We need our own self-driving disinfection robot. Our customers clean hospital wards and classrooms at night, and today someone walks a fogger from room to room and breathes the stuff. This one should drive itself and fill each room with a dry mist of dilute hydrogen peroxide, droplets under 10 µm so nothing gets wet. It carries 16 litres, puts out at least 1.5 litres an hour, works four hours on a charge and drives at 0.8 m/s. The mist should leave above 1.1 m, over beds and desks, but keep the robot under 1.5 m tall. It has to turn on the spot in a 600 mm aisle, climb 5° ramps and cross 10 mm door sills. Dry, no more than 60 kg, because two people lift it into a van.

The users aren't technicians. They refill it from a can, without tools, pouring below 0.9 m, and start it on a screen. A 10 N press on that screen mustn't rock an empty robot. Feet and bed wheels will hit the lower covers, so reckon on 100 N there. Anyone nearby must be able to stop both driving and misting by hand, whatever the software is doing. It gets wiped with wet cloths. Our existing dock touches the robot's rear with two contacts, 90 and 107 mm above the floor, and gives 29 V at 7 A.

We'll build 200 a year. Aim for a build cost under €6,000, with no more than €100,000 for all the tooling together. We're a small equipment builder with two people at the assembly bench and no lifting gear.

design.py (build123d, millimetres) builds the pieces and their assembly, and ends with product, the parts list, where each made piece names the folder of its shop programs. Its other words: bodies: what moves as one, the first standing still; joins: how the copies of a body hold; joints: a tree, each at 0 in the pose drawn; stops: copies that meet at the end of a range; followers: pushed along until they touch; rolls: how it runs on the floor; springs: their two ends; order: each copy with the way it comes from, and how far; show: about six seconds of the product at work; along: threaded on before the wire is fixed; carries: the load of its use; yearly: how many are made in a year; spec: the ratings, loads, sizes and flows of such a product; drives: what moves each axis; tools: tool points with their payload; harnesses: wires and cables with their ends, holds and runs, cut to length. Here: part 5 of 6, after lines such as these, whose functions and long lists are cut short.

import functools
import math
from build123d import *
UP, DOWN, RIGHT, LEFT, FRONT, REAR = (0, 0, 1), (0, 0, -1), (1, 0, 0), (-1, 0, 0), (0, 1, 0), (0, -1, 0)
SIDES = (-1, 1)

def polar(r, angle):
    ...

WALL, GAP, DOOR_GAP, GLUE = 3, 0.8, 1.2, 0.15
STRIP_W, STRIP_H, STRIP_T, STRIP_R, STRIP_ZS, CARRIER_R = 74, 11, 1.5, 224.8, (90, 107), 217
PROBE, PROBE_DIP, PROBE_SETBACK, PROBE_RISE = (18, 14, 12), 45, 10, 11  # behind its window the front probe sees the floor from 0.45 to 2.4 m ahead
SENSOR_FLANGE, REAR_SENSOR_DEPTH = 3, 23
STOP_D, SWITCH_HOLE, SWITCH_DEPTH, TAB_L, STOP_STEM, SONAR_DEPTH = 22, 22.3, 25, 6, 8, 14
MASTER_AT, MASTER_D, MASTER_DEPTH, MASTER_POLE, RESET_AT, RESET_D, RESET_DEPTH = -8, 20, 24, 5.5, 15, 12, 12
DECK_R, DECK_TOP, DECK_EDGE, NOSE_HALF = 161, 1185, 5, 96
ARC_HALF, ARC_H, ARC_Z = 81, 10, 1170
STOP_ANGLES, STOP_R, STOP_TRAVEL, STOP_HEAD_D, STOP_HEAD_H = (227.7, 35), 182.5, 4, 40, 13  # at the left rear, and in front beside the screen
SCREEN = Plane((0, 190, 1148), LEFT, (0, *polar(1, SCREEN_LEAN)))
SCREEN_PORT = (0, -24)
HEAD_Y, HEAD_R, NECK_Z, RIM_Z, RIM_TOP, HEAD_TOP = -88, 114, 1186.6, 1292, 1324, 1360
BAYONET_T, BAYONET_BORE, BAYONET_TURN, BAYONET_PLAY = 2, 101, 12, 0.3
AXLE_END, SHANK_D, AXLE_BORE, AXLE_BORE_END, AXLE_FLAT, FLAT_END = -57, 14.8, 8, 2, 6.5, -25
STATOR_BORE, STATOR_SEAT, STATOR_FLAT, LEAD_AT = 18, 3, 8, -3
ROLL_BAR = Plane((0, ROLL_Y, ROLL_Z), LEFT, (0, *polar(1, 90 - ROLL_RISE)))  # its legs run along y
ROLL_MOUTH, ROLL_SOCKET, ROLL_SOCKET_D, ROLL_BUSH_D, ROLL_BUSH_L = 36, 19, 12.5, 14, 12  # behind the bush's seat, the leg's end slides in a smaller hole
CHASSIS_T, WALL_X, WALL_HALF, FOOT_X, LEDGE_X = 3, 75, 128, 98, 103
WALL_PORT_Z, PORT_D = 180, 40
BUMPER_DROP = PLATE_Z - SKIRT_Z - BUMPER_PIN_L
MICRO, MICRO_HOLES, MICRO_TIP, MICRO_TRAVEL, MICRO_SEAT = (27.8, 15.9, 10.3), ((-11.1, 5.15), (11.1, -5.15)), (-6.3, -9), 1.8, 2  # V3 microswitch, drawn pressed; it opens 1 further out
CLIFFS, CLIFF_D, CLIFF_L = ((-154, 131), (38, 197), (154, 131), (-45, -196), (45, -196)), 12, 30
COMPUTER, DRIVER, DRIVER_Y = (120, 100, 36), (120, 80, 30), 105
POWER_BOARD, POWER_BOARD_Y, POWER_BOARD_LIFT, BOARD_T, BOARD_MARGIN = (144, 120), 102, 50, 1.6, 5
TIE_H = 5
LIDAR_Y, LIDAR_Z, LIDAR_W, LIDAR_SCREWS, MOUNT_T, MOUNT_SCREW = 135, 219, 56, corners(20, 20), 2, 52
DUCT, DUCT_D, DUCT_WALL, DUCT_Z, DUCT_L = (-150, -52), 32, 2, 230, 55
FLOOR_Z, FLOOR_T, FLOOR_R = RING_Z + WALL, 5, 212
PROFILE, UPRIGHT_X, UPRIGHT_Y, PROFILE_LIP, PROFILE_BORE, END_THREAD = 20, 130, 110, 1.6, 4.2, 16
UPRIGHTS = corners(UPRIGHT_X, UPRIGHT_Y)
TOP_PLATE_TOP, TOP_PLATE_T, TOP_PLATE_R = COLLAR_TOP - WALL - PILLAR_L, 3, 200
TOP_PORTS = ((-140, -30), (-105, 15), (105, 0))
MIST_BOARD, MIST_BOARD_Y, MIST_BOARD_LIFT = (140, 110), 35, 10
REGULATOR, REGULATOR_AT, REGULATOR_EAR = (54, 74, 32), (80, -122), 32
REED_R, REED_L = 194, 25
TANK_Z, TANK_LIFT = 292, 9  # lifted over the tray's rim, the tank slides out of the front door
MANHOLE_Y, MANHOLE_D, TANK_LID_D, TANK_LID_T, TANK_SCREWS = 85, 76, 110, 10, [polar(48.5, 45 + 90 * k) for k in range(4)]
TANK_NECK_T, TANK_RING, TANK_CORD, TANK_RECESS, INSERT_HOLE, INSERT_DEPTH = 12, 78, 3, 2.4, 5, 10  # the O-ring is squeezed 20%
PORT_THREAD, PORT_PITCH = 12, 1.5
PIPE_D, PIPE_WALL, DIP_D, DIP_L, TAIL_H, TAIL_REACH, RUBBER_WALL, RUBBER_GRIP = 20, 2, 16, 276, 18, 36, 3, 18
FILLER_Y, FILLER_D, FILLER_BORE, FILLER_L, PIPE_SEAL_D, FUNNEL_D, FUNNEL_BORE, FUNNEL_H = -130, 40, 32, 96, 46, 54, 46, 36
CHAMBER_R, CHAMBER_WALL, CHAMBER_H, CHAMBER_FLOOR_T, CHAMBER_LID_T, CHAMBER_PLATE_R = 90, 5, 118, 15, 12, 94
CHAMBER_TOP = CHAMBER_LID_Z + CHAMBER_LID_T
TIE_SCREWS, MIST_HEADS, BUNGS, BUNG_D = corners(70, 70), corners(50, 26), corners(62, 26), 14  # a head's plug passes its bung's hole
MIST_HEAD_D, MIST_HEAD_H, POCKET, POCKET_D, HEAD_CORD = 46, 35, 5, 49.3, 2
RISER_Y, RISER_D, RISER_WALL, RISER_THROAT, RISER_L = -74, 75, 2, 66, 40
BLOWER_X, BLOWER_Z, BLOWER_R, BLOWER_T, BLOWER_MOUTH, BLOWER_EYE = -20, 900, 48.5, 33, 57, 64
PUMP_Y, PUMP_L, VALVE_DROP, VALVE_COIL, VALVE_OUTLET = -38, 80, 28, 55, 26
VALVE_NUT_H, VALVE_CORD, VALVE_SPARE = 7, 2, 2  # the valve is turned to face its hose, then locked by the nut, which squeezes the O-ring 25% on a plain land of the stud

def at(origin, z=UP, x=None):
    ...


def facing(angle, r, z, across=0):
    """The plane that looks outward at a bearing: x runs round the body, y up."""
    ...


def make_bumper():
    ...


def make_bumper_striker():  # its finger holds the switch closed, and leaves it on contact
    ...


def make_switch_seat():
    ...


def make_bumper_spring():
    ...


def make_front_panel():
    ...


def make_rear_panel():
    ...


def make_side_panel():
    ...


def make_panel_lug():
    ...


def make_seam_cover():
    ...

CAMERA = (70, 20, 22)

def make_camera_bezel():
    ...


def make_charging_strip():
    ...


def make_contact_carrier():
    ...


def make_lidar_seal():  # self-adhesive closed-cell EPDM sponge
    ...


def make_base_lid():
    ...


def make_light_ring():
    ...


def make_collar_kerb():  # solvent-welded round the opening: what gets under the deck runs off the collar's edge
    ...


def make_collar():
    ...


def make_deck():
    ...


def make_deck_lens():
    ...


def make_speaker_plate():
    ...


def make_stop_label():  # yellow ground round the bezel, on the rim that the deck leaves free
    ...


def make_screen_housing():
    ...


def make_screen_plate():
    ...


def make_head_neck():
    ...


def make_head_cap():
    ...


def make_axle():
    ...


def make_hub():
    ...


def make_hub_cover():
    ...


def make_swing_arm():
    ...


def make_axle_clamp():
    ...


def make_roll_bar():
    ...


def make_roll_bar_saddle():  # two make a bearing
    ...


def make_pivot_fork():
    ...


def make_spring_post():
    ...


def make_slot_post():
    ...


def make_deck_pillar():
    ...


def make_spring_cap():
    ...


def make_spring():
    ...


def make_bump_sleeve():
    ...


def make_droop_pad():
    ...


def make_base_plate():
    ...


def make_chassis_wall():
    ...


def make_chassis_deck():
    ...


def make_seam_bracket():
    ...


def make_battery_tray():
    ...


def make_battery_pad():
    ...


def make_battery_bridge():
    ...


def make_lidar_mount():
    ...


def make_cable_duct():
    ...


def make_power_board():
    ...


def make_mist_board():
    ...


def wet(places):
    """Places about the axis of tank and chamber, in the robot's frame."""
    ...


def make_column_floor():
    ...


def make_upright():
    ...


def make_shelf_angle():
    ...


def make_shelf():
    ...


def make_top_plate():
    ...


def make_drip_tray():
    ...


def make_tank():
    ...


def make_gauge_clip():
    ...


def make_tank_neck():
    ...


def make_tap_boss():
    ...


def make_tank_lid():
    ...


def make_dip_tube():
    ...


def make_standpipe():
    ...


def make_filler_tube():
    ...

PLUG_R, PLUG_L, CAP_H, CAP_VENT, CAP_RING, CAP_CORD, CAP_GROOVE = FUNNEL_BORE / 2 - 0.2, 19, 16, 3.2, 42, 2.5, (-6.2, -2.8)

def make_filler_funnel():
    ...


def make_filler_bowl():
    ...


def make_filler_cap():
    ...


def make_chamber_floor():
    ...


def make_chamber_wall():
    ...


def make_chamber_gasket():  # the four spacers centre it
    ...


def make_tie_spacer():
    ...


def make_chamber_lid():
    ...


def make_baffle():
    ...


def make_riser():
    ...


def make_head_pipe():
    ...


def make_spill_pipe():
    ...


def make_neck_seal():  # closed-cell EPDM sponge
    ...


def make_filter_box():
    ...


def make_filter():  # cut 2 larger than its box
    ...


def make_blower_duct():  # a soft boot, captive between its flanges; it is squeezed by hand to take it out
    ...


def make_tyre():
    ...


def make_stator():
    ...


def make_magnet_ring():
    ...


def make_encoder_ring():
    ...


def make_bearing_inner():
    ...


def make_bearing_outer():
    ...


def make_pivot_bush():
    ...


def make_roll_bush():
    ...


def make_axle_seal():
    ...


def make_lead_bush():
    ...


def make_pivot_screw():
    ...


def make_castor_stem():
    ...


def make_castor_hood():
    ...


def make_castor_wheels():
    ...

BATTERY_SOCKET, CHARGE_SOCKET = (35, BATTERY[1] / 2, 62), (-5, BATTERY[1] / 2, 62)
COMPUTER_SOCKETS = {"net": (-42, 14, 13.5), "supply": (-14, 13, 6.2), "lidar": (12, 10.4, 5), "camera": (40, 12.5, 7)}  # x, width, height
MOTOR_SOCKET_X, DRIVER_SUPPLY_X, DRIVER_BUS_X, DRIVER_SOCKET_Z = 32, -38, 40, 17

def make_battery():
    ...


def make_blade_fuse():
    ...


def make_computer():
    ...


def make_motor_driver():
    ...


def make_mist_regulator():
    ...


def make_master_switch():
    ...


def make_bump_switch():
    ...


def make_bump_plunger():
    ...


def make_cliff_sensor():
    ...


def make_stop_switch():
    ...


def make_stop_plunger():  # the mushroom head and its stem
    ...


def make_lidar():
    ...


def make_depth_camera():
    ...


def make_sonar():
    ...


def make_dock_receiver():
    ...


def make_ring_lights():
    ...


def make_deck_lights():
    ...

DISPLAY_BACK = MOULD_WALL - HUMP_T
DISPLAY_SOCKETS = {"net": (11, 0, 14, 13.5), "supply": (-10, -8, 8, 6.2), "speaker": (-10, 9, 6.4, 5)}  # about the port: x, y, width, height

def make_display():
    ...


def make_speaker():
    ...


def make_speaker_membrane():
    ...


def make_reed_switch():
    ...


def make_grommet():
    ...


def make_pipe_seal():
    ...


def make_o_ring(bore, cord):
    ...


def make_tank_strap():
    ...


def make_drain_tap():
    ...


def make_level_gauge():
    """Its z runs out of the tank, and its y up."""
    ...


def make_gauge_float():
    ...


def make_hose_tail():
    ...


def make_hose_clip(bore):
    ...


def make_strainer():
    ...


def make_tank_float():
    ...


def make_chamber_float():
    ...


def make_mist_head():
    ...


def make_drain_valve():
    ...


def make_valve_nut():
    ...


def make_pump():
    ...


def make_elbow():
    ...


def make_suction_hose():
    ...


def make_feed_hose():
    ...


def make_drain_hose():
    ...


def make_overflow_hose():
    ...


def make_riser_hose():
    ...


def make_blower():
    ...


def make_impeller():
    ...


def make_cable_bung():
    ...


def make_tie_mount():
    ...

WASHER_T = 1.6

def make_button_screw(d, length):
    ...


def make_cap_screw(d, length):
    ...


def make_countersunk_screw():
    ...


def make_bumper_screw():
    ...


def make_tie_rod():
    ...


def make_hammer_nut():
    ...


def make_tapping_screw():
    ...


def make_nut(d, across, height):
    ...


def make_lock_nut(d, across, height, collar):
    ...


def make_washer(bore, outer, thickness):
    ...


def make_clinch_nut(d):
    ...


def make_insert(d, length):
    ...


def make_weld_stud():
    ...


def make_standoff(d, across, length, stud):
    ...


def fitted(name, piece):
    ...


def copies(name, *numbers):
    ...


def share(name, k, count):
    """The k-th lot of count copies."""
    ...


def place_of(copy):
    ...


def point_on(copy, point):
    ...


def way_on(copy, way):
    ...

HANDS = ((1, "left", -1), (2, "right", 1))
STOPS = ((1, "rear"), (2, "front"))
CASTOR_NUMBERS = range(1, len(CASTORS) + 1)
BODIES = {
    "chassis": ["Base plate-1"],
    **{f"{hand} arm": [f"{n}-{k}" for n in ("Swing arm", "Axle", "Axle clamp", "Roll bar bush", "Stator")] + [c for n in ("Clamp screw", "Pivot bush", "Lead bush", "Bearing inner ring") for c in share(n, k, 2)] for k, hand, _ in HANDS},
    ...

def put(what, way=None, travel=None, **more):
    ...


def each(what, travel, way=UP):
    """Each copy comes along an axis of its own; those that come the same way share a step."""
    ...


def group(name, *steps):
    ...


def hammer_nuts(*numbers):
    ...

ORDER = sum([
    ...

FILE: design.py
    group("tank lid", put("Tank lid"), put("Dip tube", DOWN, 10), put("Strainer", DOWN, 15), put("Tank float", DOWN, 20), each("Hose tail", 15), each(copies("Elbow", 1, 3), 15)),
    group("tank", put("Tank"), each("Tank neck", 10), each("Tap boss", 10), put("Gauge clip", FRONT, 10), each("Tank insert", 10), each("Pipe seal", 15),
          each("Drain tap", 30), each(["Level gauge-1", "Gauge float-1"], 30), put("Tank seal", UP, 10), put("@tank lid", UP, 310), each("Tank screw", 20)),
    group("shelf", put("Shelf"), each("Shelf nut", 10), each("Reed switch", 10), each(copies("Tie mount", 8, 9, 10, 16), 10)),
    group("drain valve", put("Drain valve"), put("Valve nut", UP, 25), put("Valve seal", UP, 20)),
    group("chamber", put("Chamber floor"), put("Standpipe", DOWN, 80), put("Chamber wall", UP, 70), put("@drain valve", DOWN, 20), each("Chamber float", 140),
          each("Mist head ring", 130), each("Mist head", 130)),
    group("chamber lid", put("Chamber lid"), put("Baffle", DOWN, 10), put("Riser", UP, 10), each("Elbow-2", 12)),
    group("air intake", put("Filter box"), put(["Blower-1", "Impeller-1"], REAR, 20), each("Blower screw", 60), each("Blower nut", 10)),
    group("deck", put("Deck"), each("Deck insert", 12), put("Deck lens", DOWN, 20), each("Deck lights", 10, LEFT), put("Speaker membrane", UP, 10), put("Speaker plate", UP, 10), put("Speaker", DOWN, 25),
          put("Neck seal", UP, 10), put("Head neck", UP, 25), each("Neck screw", 30)),
    group("top", put("Collar"), put("Collar kerb", UP, 10), each(copies("Tie mount", 5, 6, 7, 12, 13), 125), each("Screen housing", 40), each("Display", 40), each("Screen plate", 10, DOWN), each("Screen screw", 20),
          put("@deck", path=[SCREEN.y_dir * 40]), each("Deck pillar", 15), put("Head pipe", DOWN, 150),
          *[put(f"Stop label-{k}", path=[(0, 0, 10), (*polar(80, a), 0)]) for k, a in enumerate(STOP_ANGLES, 1)],  # from the side, as the head's rim overhangs the rear stop
          *[put([f"Stop switch-{k}", f"Stop plunger-{k}"], path=[(0, 0, 40), (*polar(80, a), 0)]) for k, a in enumerate(STOP_ANGLES, 1)], each("Switch nut", 40)),
    group("head cap", put("Head cap"), put("Cap claw", DOWN, 30), each("Outlet rim", 15, FRONT), each("Outlet", 30, FRONT)),
    group("side flap", put("Side flap"), each("Door magnet-3", 6, DOWN)),
    group("service box", put("Service box"), each("Door magnet-4", 15, DOWN), each("Master switch", 50), each("Master switch nut", 30), each("Reset button", 45), each("Reset nut", 30),
          put("@side flap", way_on("Side flap-1", RIGHT), 15), each("Flap pin", 15, DOWN)),
    group("rear shell", put("Rear shell"), each("Lap strip", 10, LEFT), each("Rear sensor", 30, DOWN), each("Sensor boss", 25, RIGHT),
          put("@service box", way_on("Service box-1", LEFT), 30), each("Status lamp", 10, DOWN)),
    group("front shell", put("Front shell"), put("Probe holder", REAR, 25), each("Probe window", 10), each("Front probe", 25, DOWN)),
    *[group(door, put(BODIES[door][0]), put(BODIES[door][1:-4], way, 40)) for door, way in (("front door", REAR), ("rear door", FRONT))],
    group("filler cap", put("Filler cap"), put("Cap seal", DOWN, 12)),
    put("Base plate"),
    *[put([f"Castor {n}-{k}" for n in ("stem", "hood", "wheels")], DOWN, 25) for k in CASTOR_NUMBERS],
    each("Castor nut", 20), put("Pivot fork", UP, 10), each("Fork screw", 25), put("Droop pad", UP, 10),
    put("@left drive", UP, 130), put("@right drive", UP, 130), each("Pivot screw", 60),
    each("Spring post", 70), each("Spring post nut", 15), each("Spring", 70), put("@left bump stop", UP, 50), put("@right bump stop", UP, 50), each("Spring cap screw", 20),
    put("@left wall", UP, 60), put("@right wall", UP, 60), each("Wall screw", 20),
    *[put(share("Foot nut", k, 2), path=[(0, 0, 50), (0, s * WALL_HALF, 0)]) for k, s in enumerate(SIDES * 2, 1)],
    *[put(f"@bracket {k}", UP, 10) for k in (1, 2, 3, 4)], each("Bracket screw", 12), each("Cliff sensor", 35, DOWN), each("Cliff sensor nut", 30),
    put("@switch seat", UP, 40), put(["Bump switch-1", "Bump plunger-1"], UP, 20), each("Bump switch screw", 20), each(copies("Tie mount", 14, 15), 10),
    put("@roll bar", path=[ROLL_BAR.y_dir * -ROLL_SOCKET, (0, 0, -60)]), each("Saddle screw", 25),
    each("Bumper standoff", 10), put("@bumper", path=[(0, -5, 0), (0, 0, -100)]), each("Bumper screw", 15),
    put("Battery tray", UP, 170), each("Tray screw", 12), put("Battery pad-1", UP, 30), put("Battery", UP, 170), each(["Main fuse-1", "Charge fuse-1"], 15), put("Battery pad-2", UP, 60), put("@computer", UP, 70), each("Bridge screw", 12),
    put("Motor driver", UP, 170), each("Driver screw", 12), each("Long standoff", 12), put("Power board", UP, 120), each(copies("Tie mount", 1, 2, 3, 17), 10), each(share("Board screw", 1, 6), 10),
    put("@chassis deck", UP, 40), each("Slot post", 20), put("Base lid", UP, 40), each("Lid screw", 12), put("Lidar seal", UP, 30),
    put("@column frame", UP, 50), each("Floor screw", 20),
    put("@drip tray", UP, 1010),
    hammer_nuts(1, 2, 3, 4), each("Shelf angle", 15, RIGHT), each("Angle screw", 15), put("@shelf", UP, 420), each("Shelf screw", 15),
    put("Pump", UP, 20), each("Pump screw", 15), each("Pump nut", 10),
    put("@chamber", UP, 490), each("Tie spacer", 130), put("Chamber gasket", UP, 250), put("@chamber lid", path=[(0, 0, 45), (0, -260, 0)]), each("Cable bung", 15),
    each("Tie rod", 170), each("Tie washer", 15), each("Tie nut", 15),
    put("@tank", path=[(0, 0, TANK_LIFT), (0, 420, 0)]), put("Tank strap", in_place="tied"), *[put(f"Strap screw-{k}", path=[(0, 0, 40), (s * 100, 0, 0)]) for k, _, s in HANDS],
    put("@filler", path=[(0, 0, FILLER_L + REED_L + 3), (0, -120, 0)]),
    *[put(f"{use} hose", in_place="threaded") for use in ("Feed", "Suction", "Drain", "Overflow")], put("Overflow clip", along="Overflow hose-1"),
    hammer_nuts(5, 6), put("Blower duct", UP, 15), put("@air intake", path=[(0, 0, 5.5), (0, 190, 0)]), each("Filter box washer", 8), each("Filter box screw", 12), put("Filter", FRONT, 20), put("@filler cap", UP, 25),
    put("Top plate", UP, 160), each(share("Upright screw", 2, 4), 20), each(copies("Grommet", 3, 4, 5), 10), each(copies("Tie mount", 4, 11), 10),
    put("Mist regulator", UP, 20), each("Regulator screw", 12), each("Short standoff", 10), put("Mist board", UP, 20), each(share("Board screw", 2, 6), 10),
    put("@top", UP, 160), each("Pillar screw", 16), put("Riser hose", in_place="threaded"), put("Riser clip", along="Riser hose-1"),
    put("Head seal", UP, 10), put("Bayonet ring", UP, 10), put("@head cap", UP, 20, turn={"at": (0, HEAD_Y, RIM_Z), "axis": UP, "angle": BAYONET_TURN}),
    each("Panel lug", 20, RIGHT), each("Panel screw", 20), each("Side panel", 60, RIGHT), put("@front panel", FRONT, 130), put("@rear panel", REAR, 130), each("Seam cover", 25, RIGHT),
    hammer_nuts(*range(7, 21)), each("Shell lug", 20, FRONT), each("Shell screw", 40), each("Stud socket", 20), put(copies("Door stud", 13, 14), REAR, 20),
    put("@rear shell", REAR, 250), put("@front shell", FRONT, 230), each(share("Door stud", 1, 12), 40, FRONT),
    put("@front door", FRONT, 80), put("Vent panel", FRONT, 80), put("@rear door", REAR, 80),
], [])


# Electrics
#
# Rail    Source                                       Volts  Amps  Feeds
# VBAT    battery, its 30 A fuse, master switch        25.2   17    power board (34 A for seconds), by a lead of its own in AWG12 silicone, which bears 38 A
# VMOT    VBAT, 25 A fuse, drive relay                 25.2   9     motor driver (26 A at peak torque and full speed), which feeds both hub motors and reads their Hall sensors and encoders
# VMIST   VBAT, 10 A fuse, trunk                       25.2   7     mist board
# VWET    VMIST, mist relay (VRAW), mist regulator     24     5.4   four mist heads, pump, drain valve and blower, each with a 2 A fuse and a transistor
# CHARGE  charging strips (DOCK), diodes, 10 A fuse    29     7     the battery's charging socket only, which has a 10 A fuse of its own; the diodes keep the strips dead off the dock
# RUN     0.3 A fuse, both stops, holding relay        25.2   0.1   coils of the holding, mist, precharge and drive relays, and the driver's enable input
# +12V    a converter on each board, 2 A fuse          12     2     computer and ring lights below; display and deck lights above
# +5V     a converter on each board                    5      0.5   controller, range and cliff sensors, dock receiver; the computer feeds lidar and camera, the display its speaker
#
# Each emergency stop latches 4 down, and the two are in series. One contact of each opens the feed of RUN, the other the return of the holding and mist relays' coils,
# so either cuts drives and mist with no program involved. Releasing it starts nothing: the reset button behind the side flap picks the holding relay up
# with the charge of a capacitor, which a stuck or bridged button never lets fill. If RUN returns together with STOP_BACK (a welded contact), the drive relay stays open.
# The power board reads RUN and VMOT: it closes the drive relay once a resistor has charged the driver, and refuses to start if VMOT is up beforehand (a welded contact).
# The driver limits starts to 0.2 m/s2, and shorts the motors when unpowered. There is no friction brake, so the stopped robot can be pushed away.
# Bump switch and cliff sensors are inputs of the power board; front probe, floats and door switches of the mist board.
# From 0.8 m/s the robot stops in 0.3 m, and in 0.4 m on a damp floor. It drives so fast only while the front probe sees level floor, and lidar and sonars see nothing, for 1 m ahead.
# Otherwise, and always in reverse, it creeps at 0.1 m/s and stops in 4 mm: within the bumper's stroke after the switch opens, and far within the cliff sensors' lead.
# Computer, driver and both boards share one RS-485 bus; the display has Ethernet.

BUS = ["BUS_A", "BUS_B"]
TRUNK = ["VMIST", "STOP_OUT", "BUS_A", "GND", "RUN", "BUS_B"]


def ranger(k):
    return ["+5V", "TRIGGER", f"ECHO{k}", "GND"]


def switched(rail, *loads):
    return [net for load in loads for net in (rail, load)]


def fused(*loads):
    return [net for load in loads for net in (f"{load}_FEED", load)]


PLUGS = {  # kind, place of pin 1 and turn on the board, nets
    "Power board": {
        "J1": ("XT60-M", (54, 48, 180), ["GND", "VBAT"]),
        "J2": ("XT60-F", (-54, 48, 0), ["GND", "VMOT"]),
        "J3": ("XT30", (54, -42, 180), ["GND", "DOCK"]),
        "J4": ("Mini-Fit", (-58, 17, 0), TRUNK),
        "J5": ("XH", (-56, -44, 0), ["+12V", "GND", *BUS]),
        "J6": ("XH", (60, 12, 90), ["GND", *BUS, "RUN"]),
        "J7": ("PH", (-60, 30, 0), ranger(1) + ranger(2) + ranger(3)),
        "J8": ("PH", (60, -24, 90), [net for sensor in ("DOCK_IR", "CLIFF4", "CLIFF5") for net in ("+5V", sensor, "GND")]),
        "J9": ("XH", (-58, -18, 0), ["+12V", "RING"]),
        "J10": ("PH", (-67, 22, 90), [*[net for k in (1, 2, 3) for net in ("+5V", f"CLIFF{k}", "GND")], "BUMP", "GND"]),
        "J11": ("XT30-F", (23, -53, 180), ["GND", "CHARGE"]),
    },
    "Mist board": {
        "J1": ("Mini-Fit", (-46, -46, 180), TRUNK),
        "J2": ("XH", (-57, -26, 90), fused("HEAD1", "HEAD3", "VALVE", "BLOWER")),
        "J3": ("XH", (57, -26, 90), fused("HEAD2", "HEAD4", "PUMP")),
        "J4": ("PH", (-57, 3, 90), ["TANK_FULL", *switched("GND", "TANK_LOW", "LEVEL", "FRONT_DOOR")]),
        "J5": ("PH", (-57, 24, 90), ranger(1) + ["PICK_UP", "RUN"] + switched("GND", "LAMP", "REAR_DOOR")),
        "J6": ("PH", (57, 2, 90), ranger(2) + ranger(3)),
        "J7": ("XH", (32, 47, 0), ["+12V", "GND", "STOP_OUT", "STOP_BACK", "GND", "COILS", *switched("+12V", "DECK", "DECK")]),
        "J8": ("Mini-Fit", (47, -41, 0), ["VRAW", "GND", "VWET", "GND"]),
    },
}


def plug(copy, by, place, **more):
    """An end on a copy: place is in the piece's coordinates, with z the way out and x the row of pins."""
    frame = Plane(place_of(copy) * place)
    return {"on": copy, "by": by, "at": frame.origin, "out": frame.z_dir, "row": frame.x_dir, **more}


def board_plugs(board, *refs, **more):
    return {ref: {"board": f"{board}-1", "ref": ref, **more} for ref in refs}


def colour(net):
    return "black" if net == "GND" else "red" if net in ("VMOT", "VMIST", "VRAW", "DOCK", "CHARGE", "+12V", "+5V") or net.endswith("FEED") else {"BUS_A": "green", "BUS_B": "white", "TRIGGER": "yellow", "VWET": "yellow"}.get(net, "blue")


def fan(board, ref, size, *units):
    """The pins of a board's plug in turn, to units given as (end, pins, amps)."""
    targets = [(f"{end}.{k + 1}", amps) for end, count, amps in units for k in range(count)]
    return [[net, f"{ref}.{k}", to, f"{size} {colour(net)}", amps] for k, (net, (to, amps)) in enumerate(zip(PLUGS[board][ref][2], targets), 1)]


def on_mount(k, d):
    copy = f"Tie mount-{k}"
    return {"tie": copy, "at": point_on(copy, (0, 0, TIE_H + d / 2)), "along": way_on(copy, RIGHT)}


def on_upright(k, side, d, *heights):
    return {f"tie{n}": {"tie": f"Upright-{k}", "at": Vector(*UPRIGHTS[k - 1], z) + Vector(side) * (PROFILE + d) / 2, "along": UP} for n, z in enumerate(heights, 1)}


def fork(place, way):
    return {"at": place, "along": way}


def braided(*via):
    return {"via": via, "cover": "braid"}


def ranger_plug(copy, depth):
    return plug(copy, "JST PH 4", at((0, 0, -depth), DOWN), keyed="each lead reaches its own sensor only")


def cliff_leads(*numbers):
    return {f"cliff{k}": plug(f"Cliff sensor-{k}", "lead", at((0, 0, CLIFF_L))) for k in numbers}


def motor_lead(k, hand, s):
    cores = [(phase, f"AWG18 PTFE {c}", 6) for phase, c in zip("UVW", ("yellow", "green", "blue"))]
    cores += [(net, f"AWG28 PTFE {c}", 0.05) for net, c in zip(("5V", "0V", "HALL_U", "HALL_V", "HALL_W", "ENC_A", "ENC_B"), "red black yellow green blue white grey".split())]
    return {"name": f"{hand.title()} motor lead", "after": f"Stator-{k}",
            "ends": {"motor": plug(f"Stator-{k}", "lead", at((25, 0, LEAD_AT), LEFT)),
                     "driver": plug("Motor driver-1", "Mini-Fit 2x5", at((s * MOTOR_SOCKET_X, -DRIVER[1] / 2, DRIVER_SOCKET_Z), REAR), after="Driver screw-2", fitted_in_place=True, keyed="each lead reaches its own side only")},
            "holds": {"axle": {"by": "glue", "on": f"Lead bush-{2 * k}", "at": point_on(f"Axle-{k}", (0, 0, AXLE_END + 2.5)), "along": (-s, 0, 0)}},  # potted
            "runs": [braided("motor", 77, point_on(f"Axle-{k}", (0, 0, LEAD_AT - 5)), "axle", 113, (s * 70, 0, 74), (s * 38, 16, 84), "driver")],
            "wires": [[f"{hand.upper()}_{net}", f"motor.{n}", f"driver.{n}", size, amps] for n, (net, size, amps) in enumerate(cores, 1)]}


def computer_plug(use, by):
    return plug("Computer-1", by, at((COMPUTER_SOCKETS[use][0], COMPUTER[1] / 2, COMPUTER[2] / 2), FRONT))


def display_plug(use, by):
    x, y, _, _ = DISPLAY_SOCKETS[use]
    return plug("Display-1", by, at((x, y + SCREEN_PORT[1], DISPLAY_BACK), DOWN))


INLINE = {  # where a unit's own lead meets its loom: place, way to the loom, nets, amps
    **{f"head{k}": ((x, y, CHAMBER_TOP + 80), UP, fused(f"HEAD{k}"), 1) for k, (x, y) in enumerate(wet(BUNGS), 1)},
    "blower": ((-32, 20, 925), UP, fused("BLOWER"), 0.9),
    "tank": ((-72, 80, 606), LEFT, ["TANK_FULL", "GND", "TANK_LOW"], 0.01),
    "level": ((-100, -15, 600), FRONT, ["GND", "LEVEL"], 0.01),
}


def inline(*ends):
    return {end: {"by": f"JST SM {len(INLINE[end][2])}", "at": INLINE[end][0], "out": INLINE[end][1], "mates": f"Lead of {end}.plug", "keyed": "each branch reaches its own unit only"} for end in ends}


def own_lead(end, copy, place, *via, **more):
    point, way, nets, amps = INLINE[end]
    half = {"by": f"JST SM {len(nets)}", "at": point, "out": -Vector(way), "mates": f"{'Left' if point[0] < 0 else 'Right'} wet loom.{end}", "fitted_in_place": end in ("tank", "level")}
    return {"name": f"Lead of {end}", "after": "Filter-1", "ends": {"unit": plug(copy, "lead", place, pitch=2.5), "plug": half},
            "runs": [["unit", *via, "plug"]], "wires": [[net, f"unit.{k}", f"plug.{k}", f"AWG24 {colour(net)}", amps] for k, net in enumerate(nets, 1)], **more}


def head_lead(k):
    cores = [[f"HEAD{k}_FEED", "1", "1", "brown", 1], [f"HEAD{k}", "2", "2", "blue", 1]]
    return own_lead(f"head{k}", f"Mist head-{k}", at((BUNGS[-1][0] - MIST_HEADS[-1][0], 0, MIST_HEAD_H)), 106, "bung", 73, after="Chamber gasket-1",
                    holds={"bung": {"by": f"Cable bung-{k}", "at": point_on(f"Cable bung-{k}", (0, 0, -2)), "along": UP, "after": f"Cable bung-{k}"}},
                    wires=[], cables=[{"kind": "2x0.25 cable", "d": 4.8, "from": "unit", "to": "plug", "cores": cores}])


BASE_WIRED, COLUMN_WIRED = "Board screw-1", "Board screw-7"
MASTER_PLUG, SHELL_PLUG = (-160, -20, 545), (-165, -25, 770)  # the rear shell's plug pairs lie just behind its left seam; the live halves are sockets
HARNESSES = [
    *[motor_lead(*hand) for hand in HANDS],
    {"name": "Charge lead", "after": BASE_WIRED,
     "ends": {**board_plugs("Power board", "J11", keyed="socket and plug the other way round"), "battery": plug("Battery-1", "XT30", at(CHARGE_SOCKET, FRONT), keyed="socket and plug the other way round")},
     "runs": [["J11", 90, (14, 36, 156), (-3, 10, 138), "battery"]],
     "wires": fan("Power board", "J11", "AWG16 silicone", ("battery", 2, 7))},
    {"name": "Floor loom", "after": BASE_WIRED,
     "ends": {**board_plugs("Power board", "J10"), **cliff_leads(1, 2, 3),
              "bump": plug("Bump switch-1", "lead", at((-MICRO[0] / 2, 0, MICRO[2] / 2), LEFT))},
     "holds": {"left": on_mount(14, 4), "right": on_mount(15, 3)},
     "runs": [braided("J10", 140, (-78, 150, 146), (-96, 180, 98), "left"), ["left", 140, (-112, 172, 86), (-142, 143, 112), "cliff1"], ["left", 45, "bump"],
              ["left", 160, (-44, 197, 80), (0, 190, 92), (42, 182, 78), "right"], ["right", 120, (88, 186, 90), (50, 195, 116), "cliff2"], ["right", 135, (112, 172, 86), (142, 143, 112), "cliff3"]],
     "wires": fan("Power board", "J10", "AWG26", *[(f"cliff{k}", 3, 0.02) for k in (1, 2, 3)], ("bump", 2, 0.01))},
    {"name": "Regulator lead", "after": COLUMN_WIRED,
     "ends": {**board_plugs("Mist board", "J8"), "regulator": plug("Mist regulator-1", "lead", at((0, REGULATOR[1] / 2, 14), FRONT), pitch=4)},
     "runs": [["J8", 125, (56, -28, 1100), (76, -58, 1062), "regulator"]],
     "wires": fan("Mist board", "J8", "AWG16 silicone", ("regulator", 4, 6.5))},
    {"name": "Driver supply", "after": BASE_WIRED,
     "ends": {**board_plugs("Power board", "J2", keyed="socket and plug the other way round"), "driver": plug("Motor driver-1", "XT60", at((DRIVER_SUPPLY_X, DRIVER[1] / 2, DRIVER_SOCKET_Z), FRONT))},
     "runs": [["J2", 150, (-48, 170, 164), (-42, 190, 120), (-38, 180, 88), "driver"]],
     "wires": fan("Power board", "J2", "AWG12 silicone", ("driver", 2, 9))},
    {"name": "Driver bus", "after": BASE_WIRED,
     "ends": {**board_plugs("Power board", "J6"), "driver": plug("Motor driver-1", "JST PH 4", at((DRIVER_BUS_X, DRIVER[1] / 2, DRIVER_SOCKET_Z), FRONT))},
     "runs": [{"via": ["J6", 150, (66, 135, 148), (66, 170, 128), (44, 166, 88), "driver"], "cover": "twisted"}],
     "wires": fan("Power board", "J6", "AWG24", ("driver", 4, 0.05))},
    {"name": "Computer lead", "after": BASE_WIRED,
     "ends": {**board_plugs("Power board", "J5"), "computer": computer_plug("supply", "JST XH 4")},
     "runs": [{"via": ["J5", 150, (-36, 48, 155), (-14, -10, 192), "computer"], "cover": "twisted"}],
     "wires": fan("Power board", "J5", "AWG22", ("computer", 4, 1.4))},
    {"name": "Lidar lead", "after": BASE_WIRED,
     "ends": {"computer": computer_plug("lidar", "JST PH 4"), "lidar": plug("Lidar-1", "JST PH 4", at((0, -LIDAR_W / 2, 6), REAR))},
     "runs": [{"via": ["computer", 178, (14, 30, 205), "lidar"], "cover": "twisted"}],
     "wires": [[f"LIDAR_{net}", f"computer.{k}", f"lidar.{k}", f"AWG26 {c}", 0.4] for k, (net, c) in enumerate((("5V", "red"), ("TX", "green"), ("RX", "white"), ("0V", "black")), 1)]},
    {"name": "Camera cable", "after": BASE_WIRED,
     "ends": {"computer": computer_plug("camera", "USB-C"), "camera": plug("Depth camera-1", "USB-C", at((-22, 0, -CAMERA[2]), DOWN))},
     "runs": [["computer", 255, (38, 30, 205), (8, 100, 175), "camera"]],
     "cables": [{"kind": "USB cable", "d": 4, "from": "computer", "to": "camera", "amps": 0.4}]},
    {"name": "Sonar loom", "after": BASE_WIRED,
     "ends": {**board_plugs("Power board", "J7"), **{end: ranger_plug(copy, SONAR_DEPTH) for end, copy in (("left", "Side sonar-1"), ("front", "Front sonar-1"), ("right", "Side sonar-2"))}},
     "holds": {"wall": on_mount(1, 5), "fork": fork((-25, 182, 178), RIGHT)},
     "runs": [braided("J7", 60, "wall"), braided("wall", 115, (-72, 135, 200), (-105, 138, 182), "left"), braided("wall", 110, (-60, 140, 200), (-48, 174, 184), "fork"),
              braided("fork", 40, "front"), braided("fork", 200, (50, 190, 182), (105, 140, 177), "right")],
     "wires": fan("Power board", "J7", "AWG26", *[(end, 4, 0.02) for end in ("left", "front", "right")])},
    {"name": "Dock loom", "after": BASE_WIRED,
     "ends": {**board_plugs("Power board", "J3", "J8"), "eye": plug("Dock receiver-1", "JST PH 3", at((0, 0, -8), DOWN, FRONT)),
              **{end: plug(f"Contact stud-{k}", "ring M4", at((0, 0, STRIP_R - STRIP_T - CARRIER_R + 3.2), RIGHT, UP)) for k, end in enumerate(("minus", "plus"), 1)}, **cliff_leads(4, 5)},
     "holds": {"inside": fork((58, 0, WALL_PORT_Z), RIGHT), "wall": on_mount(3, 6), "fork": fork((62, -192, 128), LEFT)},
     "runs": [["J3", 95, (52, 40, 160), (42, 12, 178), "inside"], ["J8", 125, (62, 55, 160), (42, 12, 180), "inside"], braided("inside", 72, (84, -6, 180), "wall", 170, (86, -120, 160), (86, -170, 140), "fork"),
              ["fork", 80, (10, -195, 137), "eye"], ["fork", 65, (32, -205, 110), "plus"], ["fork", 75, (32, -205, 96), "minus"],
              ["fork", 135, (0, -186, 122), (-38, -194, 116), "cliff4"], ["fork", 45, "cliff5"]],
     "wires": fan("Power board", "J3", "AWG16", ("minus", 1, 7), ("plus", 1, 7)) + fan("Power board", "J8", "AWG26", ("eye", 3, 0.01), ("cliff4", 3, 0.02), ("cliff5", 3, 0.02))},
    {"name": "Battery lead", "after": COLUMN_WIRED,
     "ends": {"battery": plug("Battery-1", "XT60", at(BATTERY_SOCKET, FRONT)), "supply": {"board": "Power board-1", "ref": "J1"},
              "shell": {"by": "XT60", "at": MASTER_PLUG, "out": DOWN, "mates": "Master switch lead.plug"}},
     "holds": {"pack": fork((10, 42, 182), RIGHT), "wall": on_mount(2, 7), "side": on_mount(17, 8), **on_upright(1, FRONT, 8, 375, 420)},
     "runs": [["battery", 105, (40, 15, 140), (40, 38, 172), "pack"], ["supply", 90, (52, 142, 182), "wall", 105, (55, 58, 186), "pack"],
              braided("pack", 170, (-40, 20, 172), (-76, 6, 172), (-96, -18, 174), "side", 290, (-118, -88, 188), (-152, -62, 215), (-152, -60, 285), (-140, -80, 330), "tie1", 47, "tie2", 165, "shell")],
     "wires": [["BATTERY", "battery.2", "shell.2", "AWG12 silicone red", 17], ["VBAT", "shell.1", "supply.2", "AWG12 silicone red", 17], ["GND", "battery.1", "supply.1", "AWG12 silicone black", 17]]},
    {"name": "Master switch lead", "after": "Master switch nut-1",
     "ends": {"plug": {"by": "XT60", "at": MASTER_PLUG, "out": UP, "mates": "Battery lead.shell", "after": "@rear shell"},
              **{end: plug("Master switch-1", "ring M4", at((s * MASTER_POLE, 0, -MASTER_DEPTH), REAR, DOWN)) for s, end in zip(SIDES, ("line", "load"))}},
     "holds": {"fork": fork((-144, -66, 612), UP)},
     "runs": [braided("plug", 77, "fork"), ["fork", 49, "line"], ["fork", 47, "load"]],
     "wires": [["BATTERY", "plug.2", "line.1", "AWG12 silicone red", 17], ["VBAT", "load.1", "plug.1", "AWG12 silicone red", 17]]},

    {"name": "Shell lead", "after": "Status lamp-1",
     "ends": {"plug": {"by": "JST SM 4", "at": SHELL_PLUG, "out": DOWN, "mates": "Left sensor loom.shell", "after": "@rear shell"},
              "reset": plug("Reset button-1", "spade 2.8", at((0, 0, -RESET_DEPTH - TAB_L), DOWN), pitch=6), "lamp": plug("Status lamp-1", "solder", at((0, 0, -8), DOWN), pitch=2.5)},
     "runs": [["plug", 125, (-128, -60, 700), "reset"], ["plug", 95, "lamp"]],
     "wires": [[net, f"plug.{k}", to, f"AWG26 {colour(net)}", 0.01] for k, (net, to) in enumerate(zip(PLUGS["Mist board"]["J5"][2][4:], ("reset.1", "reset.2", "lamp.1", "lamp.2")), 1)]},
    {"name": "Trunk", "after": COLUMN_WIRED,
     "ends": {**board_plugs("Power board", "J4", "J9"), **board_plugs("Mist board", "J1"), "computer": computer_plug("net", "RJ45"), "display": display_plug("net", "RJ45"),
              "ring": plug("Ring lights-1", "lead", facing(200, FLOOR_R - 5, 6).location * Rot(180, 0, 0))},
     "holds": {"low": fork((-68, 0, WALL_PORT_Z), LEFT), "floor": fork((*DUCT, DUCT_Z + DUCT_L), UP), "high": fork((*TOP_PORTS[0], TOP_PLATE_TOP + 10), UP),
               **on_upright(1, LEFT, 8, 390, 500, 610, 750, 850, 950)},
     "runs": [braided("J4", 155, (-52, 85, 178), (-46, 20, 180), "low"), ["J9", 125, (-60, 60, 165), (-52, 15, 178), "low"], ["computer", 45, "low"],
              braided("low", 195, (-115, -8, 182), (-148, -46, 208), "floor", 130, "tie1", 115, "tie2", 115, "tie3", 145, "tie4", 105, "tie5", 105, "tie6", 140, "high"),
              ["floor", 75, (-165, -58, 305), "ring"], braided("high", 150, (-95, -22, 1108), "J1"), ["high", 315, (-115, -25, 1125), (-40, 40, 1125), (-11, 115, 1104), "display"]],
     "wires": [[net, f"J4.{k}", f"J1.{k}", *((f"AWG16 {colour(net)}", 7) if net in ("VMIST", "GND") else (f"AWG24 {colour(net)}", 0.1))] for k, net in enumerate(TRUNK, 1)]
     + fan("Power board", "J9", "AWG24", ("ring", 2, 0.4)),
     "cables": [{"kind": "slim Cat6", "d": 3.8, "from": "computer", "to": "display"}]},
    *[head_lead(k) for k in (1, 2, 3, 4)],
    own_lead("blower", "Blower-1", at((0, 0, BLOWER_T)), 50),
    own_lead("tank", "Tank float-1", at((0, 0, TANK_LID_T + 2)), 50),
    own_lead("level", "Chamber float-1", at((0, 0, -CHAMBER_FLOOR_T - 2), DOWN), 140, (-45, -82, 620), (-88, -62, 602)),
    {"name": "Left wet loom", "after": COLUMN_WIRED,
     "ends": {**board_plugs("Mist board", "J2", "J4"), **inline("head1", "head3", "blower", "tank", "level"), "door": plug("Reed switch-1", "lead", at((-7, 0, REED_L - 4), LEFT)),
              "valve": plug("Drain valve-1", "spade 4.8", at((0, -VALVE_COIL - TAB_L, -VALVE_DROP), REAR), pitch=12)},
     "holds": {"high": fork((*TOP_PORTS[1], TOP_PLATE_TOP + 10), UP), "fork": fork((*TOP_PORTS[1], 995), UP), **on_upright(3, REAR, 6, 890, 750, 620),
               "side": on_mount(8, 3), "rear": on_mount(16, 3), "front": on_mount(9, 2)},
     "runs": [["J2", 100, (-80, 20, 1090), "high"], ["J4", 95, (-80, 35, 1085), "high"], braided("high", 60, "fork", 150, "tie1", 145, "tie2", 135, "tie3"),
              ["fork", 135, "head1"], ["fork", 110, "head3"], ["fork", 105, "blower"], ["tie3", 120, (-120, 80, 602), (-108, 55, 640), "side", 105, "rear", 115, (-52, -105, 640), (-22, -112, 634), "valve"],
              ["tie3", 70, (-116, 84, 596), "tank"],
              ["tie3", 130, (-118, 60, 586), "level"], ["tie3", 130, (-108, 95, 600), (-76, 110, 635), "front", 85, (-66, 180, 640), "door"]],
     "wires": fan("Mist board", "J2", "AWG24", ("head1", 2, 1), ("head3", 2, 1), ("valve", 2, 0.2), ("blower", 2, 0.9))
     + fan("Mist board", "J4", "AWG26", ("tank", 3, 0.01), ("level", 2, 0.01), ("door", 2, 0.01))},
    {"name": "Right wet loom", "after": COLUMN_WIRED,
     "ends": {**board_plugs("Mist board", "J3"), **inline("head2", "head4"), "pump": plug("Pump-1", "spade 4.8", at((0, PUMP_L + TAB_L, 23), FRONT), pitch=12)},
     "holds": {"fork": fork((100, 0, 985), UP), **on_upright(4, REAR, 3, 905, 762)},
     "runs": [braided("J3", 165, (80, 5, 1090), (100, -5, 1040), "fork", 145, "tie1", 147, "tie2", 125, (142, 84, 700), "pump"), ["fork", 115, "head2"], ["fork", 100, "head4"]],
     "wires": fan("Mist board", "J3", "AWG24", ("head2", 2, 1), ("head4", 2, 1), ("pump", 2, 0.4))},
    {"name": "Left sensor loom", "after": COLUMN_WIRED,
     "ends": {**board_plugs("Mist board", "J5"), "sensor": ranger_plug("Rear sensor-1", REAR_SENSOR_DEPTH), "door": plug("Reed switch-2", "lead", at((-7, 0, REED_L - 4), LEFT)),
              "shell": {"by": "JST SM 4", "at": SHELL_PLUG, "out": UP, "mates": "Shell lead.plug"}},
     "holds": {**on_upright(1, FRONT, 4, 910, 780, 680, 580, 480), "shelf": on_mount(10, 2)},
     "runs": [braided("J5", 340, (-85, 50, 1100), (-112, 22, 1060), (-113, 18, 1020), (-128, -70, 960), "tie1", 135, "tie2", 105, "tie3", 105, "tie4", 105, "tie5", 145, (-113, -100, 430), (-106, -150, 395), "sensor"),
              ["tie1", 185, "shell"], ["tie2", 150, (-105, -100, 725), (-85, -118, 680), "shelf", 85, (-65, -180, 680), "door"]],
     "wires": fan("Mist board", "J5", "AWG26", ("sensor", 4, 0.02), ("shell", 4, 0.01), ("door", 2, 0.01))},
    {"name": "Right sensor loom", "after": COLUMN_WIRED,
     "ends": {**board_plugs("Mist board", "J6"), "sensor": ranger_plug("Rear sensor-2", REAR_SENSOR_DEPTH), "probe": ranger_plug("Front probe-1", PROBE[2])},
     "holds": {"fork": fork((111, 6, 1020), UP), "plate": on_mount(4, 3), "rim": on_mount(11, 3), **on_upright(2, FRONT, 3, 950, 830, 700, 590, 480)},
     "runs": [braided("J6", 140, (85, 28, 1090), (111, 6, 1050), "fork", 140, "tie1", 123, "tie2", 133, "tie3", 113, "tie4", 113, "tie5", 145, (113, -100, 430), (106, -150, 395), "sensor"),
              braided("fork", 125, (90, 45, 1000), "plate", 60, "rim", 115, (2, 150, 1000), "probe")],
     "wires": fan("Mist board", "J6", "AWG26", ("sensor", 4, 0.02), ("probe", 4, 0.02))},
    {"name": "Top loom", "after": "Switch nut-2",
     "ends": {**board_plugs("Mist board", "J7"), "display": display_plug("supply", "JST XH 2"),
              **{end: plug(f"Stop switch-{k}", "solder", at((0, 0, -SWITCH_DEPTH - TAB_L), DOWN), pitch=3.5) for k, end in STOPS},
              **{hand: plug(f"Deck lights-{k}", "lead", at((DECK_R - WALL - 2, 0, ARC_Z), LEFT)) for k, hand, _ in HANDS}},
     "holds": {**{f"tie{k}": on_mount(4 + k, 5) for k in (1, 2, 3)}, **{f"rim{k}": on_mount(11 + k, 3) for k in (1, 2)}},
     "runs": [braided("J7", 175, (70, 85, 1095), (100, 110, 1130), "tie1", 110, "tie2", 165, (-128, 90, 1148), "tie3", 190, (-125, -60, 1125), (-122, -124, 1105), "rear"),
              ["tie1", 148, (90, 128, 1140), (138, 112, 1105), "front"],
              ["tie1", 120, (20, 112, 1130), (10, 135, 1102), "display"],
              ["tie1", 66, (76, 116, 1150), "rim2", 150, (90, 25, 1160), (110, 0, 1171), "right"], ["tie2", 55, "rim1", 150, (-90, 25, 1160), (-110, 0, 1171), "left"]],
     "wires": [[net, f"J7.{k}", to, f"AWG24 {colour(net)}", amps] for k, (net, to, amps) in enumerate(zip(
         PLUGS["Mist board"]["J7"][2],
         ("display.1", "display.2", "rear.1", "front.2", "rear.3", "front.4", "left.1", "left.2", "right.1", "right.2"),
         (0.6, 0.6, 0.05, 0.05, 0.05, 0.05, 0.1, 0.1, 0.1, 0.1)), 1)]
     + [["STOP_LINK", "rear.2", "front.1", "AWG24 blue", 0.05], ["COIL_LINK", "rear.4", "front.3", "AWG24 blue", 0.05]]},  # the stops in series
    {"name": "Speaker lead", "after": "Switch nut-2",
     "ends": {"speaker": plug("Speaker-1", "solder", at((0, 16, -8), DOWN), pitch=5), "display": display_plug("speaker", "JST PH 2")},
     "runs": [{"via": ["speaker", 130, (2, 88, 1135), (10, 135, 1122), "display"], "cover": "twisted"}],
     "wires": [[f"VOICE{k}", f"speaker.{k}", f"display.{k}", f"AWG26 {c}", 0.35] for k, c in ((1, "red"), (2, "black"))]},
]


if __name__ == "__main__":
    assembly = Compound(children=[
        *fitted("Base plate", make_base_plate()),  # Base plate
        *fitted("Castor stem", make_castor_stem()),  # Castor stem
        *fitted("Castor hood", make_castor_hood()),  # Castor hood
        *fitted("Castor wheels", make_castor_wheels()),  # Castor wheels
        *fitted("Castor nut", make_lock_nut(10, 16, 8.4, 3)),  # Castor nut
        *fitted("Axle", make_axle()),  # Axle
        *fitted("Stator", make_stator()),  # Stator
        *fitted("Magnet ring", make_magnet_ring()),  # Magnet ring
        *fitted("Encoder ring", make_encoder_ring()),  # Encoder ring
        *fitted("Hub", make_hub()),  # Hub
        *fitted("Hub cover", make_hub_cover()),  # Hub cover
        *fitted("Tyre", make_tyre()),  # Tyre
        *fitted("Lead bush", make_lead_bush()),  # Lead bush
        *fitted("Bearing inner ring", make_bearing_inner()),  # Bearing inner ring
        *fitted("Bearing outer ring", make_bearing_outer()),  # Bearing outer ring
        *fitted("Axle seal", make_axle_seal()),  # Axle seal
        *fitted("Hub screw", make_button_screw(3, 10)),  # Hub screw
        *fitted("Swing arm", make_swing_arm()),  # Swing arm
        *fitted("Axle clamp", make_axle_clamp()),  # Axle clamp
        *fitted("Clamp screw", make_cap_screw(6, 50)),  # Clamp screw
        *fitted("Pivot bush", make_pivot_bush()),  # Pivot bush
        *fitted("Pivot fork", make_pivot_fork()),  # Pivot fork
        *fitted("Pivot screw", make_pivot_screw()),  # Pivot screw
        *fitted("Fork screw", make_cap_screw(6, 16)),  # Fork screw
        *fitted("Spring post", make_spring_post()),  # Spring post
        *fitted("Spring post nut", make_lock_nut(8, 13, 6.8, 2.4)),  # Spring post nut
        *fitted("Droop pad", make_droop_pad()),  # Droop pad
        *fitted("Bump sleeve", make_bump_sleeve()),  # Bump sleeve
        *fitted("Spring", make_spring()),  # Spring
        *fitted("Spring cap", make_spring_cap()),  # Spring cap
        *fitted("Spring cap screw", make_cap_screw(6, 14)),  # Spring cap screw
        *fitted("Roll bar", make_roll_bar()),  # Roll bar
        *fitted("Roll bar bush", make_roll_bush()),  # Roll bar bush
        *fitted("Roll bar saddle", make_roll_bar_saddle()),  # Roll bar saddle
        *fitted("Saddle screw", make_button_screw(4, 20)),  # Saddle screw
        *fitted("Chassis wall", make_chassis_wall()),  # Chassis wall
        *fitted("Wall screw", make_cap_screw(5, 16)),  # Wall screw
        *fitted("Foot nut", make_lock_nut(5, 8, 4.7, 1.5)),  # Foot nut
        *fitted("Wall nut", make_clinch_nut(6)),  # Wall nut
        *fitted("Grommet", make_grommet()),  # Grommet
        *fitted("Battery tray", make_battery_tray()),  # Battery tray
        *fitted("Tray screw", make_button_screw(4, 8)),  # Tray screw
        *fitted("Battery pad", make_battery_pad()),  # Battery pad
        *fitted("Battery", make_battery()),  # Battery
        *fitted("Main fuse", make_blade_fuse()),  # Main fuse
        *fitted("Charge fuse", make_blade_fuse()),  # Charge fuse
        *fitted("Battery bridge", make_battery_bridge()),  # Battery bridge
        *fitted("Bridge nut", make_clinch_nut(4)),  # Bridge nut
        *fitted("Bridge screw", make_button_screw(4, 8)),  # Bridge screw
        *fitted("Computer", make_computer()),  # Computer
        *fitted("Computer screw", make_button_screw(4, 8)),  # Computer screw
        *fitted("Motor driver", make_motor_driver()),  # Motor driver
        *fitted("Driver screw", make_button_screw(4, 8)),  # Driver screw
        *fitted("Master switch", make_master_switch()),  # Master switch
        *fitted("Master switch nut", make_nut(MASTER_D, 24, 3)),  # Master switch nut
        *fitted("Long standoff", make_standoff(3, 5.5, POWER_BOARD_LIFT, 6)),  # Long standoff
        *fitted("Power board", make_power_board()),  # Power board
        *fitted("Board screw", make_button_screw(3, 6)),  # Board screw
        *fitted("Chassis deck", make_chassis_deck()),  # Chassis deck
        *fitted("Lidar mount", make_lidar_mount()),  # Lidar mount
        *fitted("Lidar", make_lidar()),  # Lidar
        *fitted("Lidar screw", make_button_screw(3, 6)),  # Lidar screw
        *fitted("Mount screw", make_button_screw(3, 6)),  # Mount screw
        *fitted("Slot post", make_slot_post()),  # Slot post
        *fitted("Base lid", make_base_lid()),  # Base lid
        *fitted("Lidar seal", make_lidar_seal()),  # Lidar seal
        *fitted("Lid screw", make_button_screw(3, 8)),  # Lid screw
        *fitted("Seam bracket", make_seam_bracket()),  # Seam bracket
        *fitted("Bracket nut", make_clinch_nut(4)),  # Bracket nut
        *fitted("Bracket screw", make_button_screw(4, 8)),  # Bracket screw
        *fitted("Bumper standoff", make_standoff(4, 7, BUMPER_DROP, 6)),  # Bumper standoff
        *fitted("Bumper", make_bumper()),  # Bumper
        *fitted("Bumper screw", make_bumper_screw()),  # Bumper screw
        *fitted("Bumper striker", make_bumper_striker()),  # Bumper striker
        *fitted("Striker screw", make_tapping_screw()),  # Striker screw
        *fitted("Switch seat", make_switch_seat()),  # Switch seat
        *fitted("Bumper spring", make_bumper_spring()),  # Bumper spring
        *fitted("Bump switch", make_bump_switch()),  # Bump switch
        *fitted("Bump plunger", make_bump_plunger()),  # Bump plunger
        *fitted("Bump switch screw", make_button_screw(3, 16)),  # Bump switch screw
        *fitted("Cliff sensor", make_cliff_sensor()),  # Cliff sensor
        *fitted("Cliff sensor nut", make_nut(CLIFF_D, 14, 3)),  # Cliff sensor nut
        *fitted("Front panel", make_front_panel()),  # Front panel
        *fitted("Rear panel", make_rear_panel()),  # Rear panel
        *fitted("Side panel", make_side_panel()),  # Side panel
        *fitted("Panel lug", make_panel_lug()),  # Panel lug
        *fitted("Panel screw", make_button_screw(4, 8)),  # Panel screw
        *fitted("Seam cover", make_seam_cover()),  # Seam cover
        *fitted("Camera bezel", make_camera_bezel()),  # Camera bezel
        *fitted("Depth camera", make_depth_camera()),  # Depth camera
        *fitted("Camera screw", make_button_screw(3, 8)),  # Camera screw
        *fitted("Front sonar", make_sonar()),  # Front sonar
        *fitted("Side sonar", make_sonar()),  # Side sonar
        *fitted("Contact carrier", make_contact_carrier()),  # Contact carrier
        *fitted("Charging strip", make_charging_strip()),  # Charging strip
        *fitted("Contact stud", make_weld_stud()),  # Contact stud
        *fitted("Contact nut", make_nut(4, 7, 3.2)),  # Contact nut
        *fitted("Dock receiver", make_dock_receiver()),  # Dock receiver
        *fitted("Column floor", make_column_floor()),  # Column floor
        *fitted("Floor screw", make_countersunk_screw()),  # Floor screw
        *fitted("Cable duct", make_cable_duct()),  # Cable duct
        *fitted("Light ring", make_light_ring()),  # Light ring
        *fitted("Ring screw", make_button_screw(4, 8)),  # Ring screw
        *fitted("Ring lights", make_ring_lights()),  # Ring lights
        *fitted("Upright", make_upright()),  # Upright
        *fitted("Upright screw", make_button_screw(5, 16)),  # Upright screw
        *fitted("Shelf angle", make_shelf_angle()),  # Shelf angle
        *fitted("Angle screw", make_button_screw(5, 10)),  # Angle screw
        *fitted("Hammer nut", make_hammer_nut()),  # Hammer nut
        *fitted("Shelf", make_shelf()),  # Shelf
        *fitted("Shelf screw", make_button_screw(5, 10)),  # Shelf screw
        *fitted("Shelf nut", make_clinch_nut(6)),  # Shelf nut
        *fitted("Reed switch", make_reed_switch()),  # Reed switch
        *fitted("Drip tray", make_drip_tray()),  # Drip tray
        *fitted("Spill pipe", make_spill_pipe()),  # Spill pipe
        *fitted("Tank", make_tank()),  # Tank
        *fitted("Tank strap", make_tank_strap()),  # Tank strap
        *fitted("Strap screw", make_button_screw(5, 8)),  # Strap screw
        *fitted("Tap boss", make_tap_boss()),  # Tap boss
        *fitted("Drain tap", make_drain_tap()),  # Drain tap
        *fitted("Level gauge", make_level_gauge()),  # Level gauge
        *fitted("Gauge float", make_gauge_float()),  # Gauge float
        *fitted("Gauge clip", make_gauge_clip()),  # Gauge clip
        *fitted("Tank neck", make_tank_neck()),  # Tank neck
        *fitted("Tank insert", make_insert(4, 8)),  # Tank insert
        *fitted("Tank seal", make_o_ring(TANK_RING, TANK_CORD)),  # Tank seal
        *fitted("Tank lid", make_tank_lid()),  # Tank lid
        *fitted("Tank screw", make_button_screw(4, 16)),  # Tank screw
        *fitted("Pipe seal", make_pipe_seal()),  # Pipe seal
        *fitted("Dip tube", make_dip_tube()),  # Dip tube
        *fitted("Strainer", make_strainer()),  # Strainer
        *fitted("Tank float", make_tank_float()),  # Tank float
        *fitted("Elbow", make_elbow()),  # Elbow
        *fitted("Hose tail", make_hose_tail()),  # Hose tail
        *fitted("Filler tube", make_filler_tube()),  # Filler tube
        *fitted("Filler funnel", make_filler_funnel()),  # Filler funnel
        *fitted("Filler bowl", make_filler_bowl()),  # Filler bowl
        *fitted("Filler cap", make_filler_cap()),  # Filler cap
        *fitted("Cap seal", make_o_ring(CAP_RING, CAP_CORD)),  # Cap seal
        *fitted("Pump", make_pump()),  # Pump
        *fitted("Pump screw", make_button_screw(4, 12)),  # Pump screw
        *fitted("Pump nut", make_lock_nut(4, 7, 3.2, 1.8)),  # Pump nut
        *fitted("Suction hose", make_suction_hose()),  # Suction hose
        *fitted("Feed hose", make_feed_hose()),  # Feed hose
        *fitted("Drain hose", make_drain_hose()),  # Drain hose
        *fitted("Overflow hose", make_overflow_hose()),  # Overflow hose
        *fitted("Overflow clip", make_hose_clip(PIPE_D)),  # Overflow clip
        *fitted("Chamber floor", make_chamber_floor()),  # Chamber floor
        *fitted("Chamber wall", make_chamber_wall()),  # Chamber wall
        *fitted("Standpipe", make_standpipe()),  # Standpipe
        *fitted("Drain valve", make_drain_valve()),  # Drain valve
        *fitted("Valve nut", make_valve_nut()),  # Valve nut
        *fitted("Valve seal", make_o_ring(PORT_THREAD, VALVE_CORD)),  # Valve seal
        *fitted("Chamber float", make_chamber_float()),  # Chamber float
        *fitted("Mist head", make_mist_head()),  # Mist head
        *fitted("Mist head ring", make_o_ring(MIST_HEAD_D, HEAD_CORD)),  # Mist head ring
        *fitted("Chamber gasket", make_chamber_gasket()),  # Chamber gasket
        *fitted("Chamber lid", make_chamber_lid()),  # Chamber lid
        *fitted("Tie spacer", make_tie_spacer()),  # Tie spacer
        *fitted("Tie rod", make_tie_rod()),  # Tie rod
        *fitted("Tie washer", make_washer(6.4, 18, WASHER_T)),  # Tie washer
        *fitted("Tie nut", make_lock_nut(6, 10, 5.2, 1.8)),  # Tie nut
        *fitted("Baffle", make_baffle()),  # Baffle
        *fitted("Cable bung", make_cable_bung()),  # Cable bung
        *fitted("Riser", make_riser()),  # Riser
        *fitted("Riser hose", make_riser_hose()),  # Riser hose
        *fitted("Riser clip", make_hose_clip(RISER_D)),  # Riser clip
        *fitted("Head pipe", make_head_pipe()),  # Head pipe
        *fitted("Filter box", make_filter_box()),  # Filter box
        *fitted("Filter box washer", make_washer(5.3, 10, 1)),  # Filter box washer
        *fitted("Filter box screw", make_button_screw(5, 8)),  # Filter box screw
        *fitted("Filter", make_filter()),  # Filter
        *fitted("Blower", make_blower()),  # Blower
        *fitted("Impeller", make_impeller()),  # Impeller
        *fitted("Blower screw", make_cap_screw(4, 40)),  # Blower screw
        *fitted("Blower nut", make_lock_nut(4, 7, 3.2, 1.8)),  # Blower nut
        *fitted("Blower duct", make_blower_duct()),  # Blower duct
        *fitted("Top plate", make_top_plate()),  # Top plate
        *fitted("Tie mount", make_tie_mount()),  # Tie mount
        *fitted("Short standoff", make_standoff(3, 5.5, MIST_BOARD_LIFT, 6)),  # Short standoff
        *fitted("Mist board", make_mist_board()),  # Mist board
        *fitted("Mist regulator", make_mist_regulator()),  # Mist regulator
        *fitted("Regulator screw", make_button_screw(4, 8)),  # Regulator screw
        *fitted("Collar", make_collar()),  # Collar
        *fitted("Collar kerb", make_collar_kerb()),  # Collar kerb
        *fitted("Deck", make_deck()),  # Deck
        *fitted("Deck pillar", make_deck_pillar()),  # Deck pillar
        *fitted("Pillar screw", make_button_screw(5, 12)),  # Pillar screw
        *fitted("Deck insert", make_insert(5, 8)),  # Deck insert
        *fitted("Deck lens", make_deck_lens()),  # Deck lens
        *fitted("Deck lights", make_deck_lights()),  # Deck lights
        *fitted("Speaker plate", make_speaker_plate()),  # Speaker plate
        *fitted("Speaker membrane", make_speaker_membrane()),  # Speaker membrane
        *fitted("Speaker", make_speaker()),  # Speaker
        *fitted("Stop switch", make_stop_switch()),  # Stop switch
        *fitted("Stop plunger", make_stop_plunger()),  # Stop plunger
        *fitted("Switch nut", make_nut(STOP_D, 26, 3)),  # Switch nut
        *fitted("Stop label", make_stop_label()),  # Stop label
        *fitted("Screen housing", make_screen_housing()),  # Screen housing
        *fitted("Display", make_display()),  # Display
        *fitted("Screen plate", make_screen_plate()),  # Screen plate
        *fitted("Screen screw", make_button_screw(4, 16)),  # Screen screw
        *fitted("Neck seal", make_neck_seal()),  # Neck seal
        *fitted("Head neck", make_head_neck()),  # Head neck
        *fitted("Neck screw", make_tapping_screw()),  # Neck screw
        *fitted("Head cap", make_head_cap()),  # Head cap
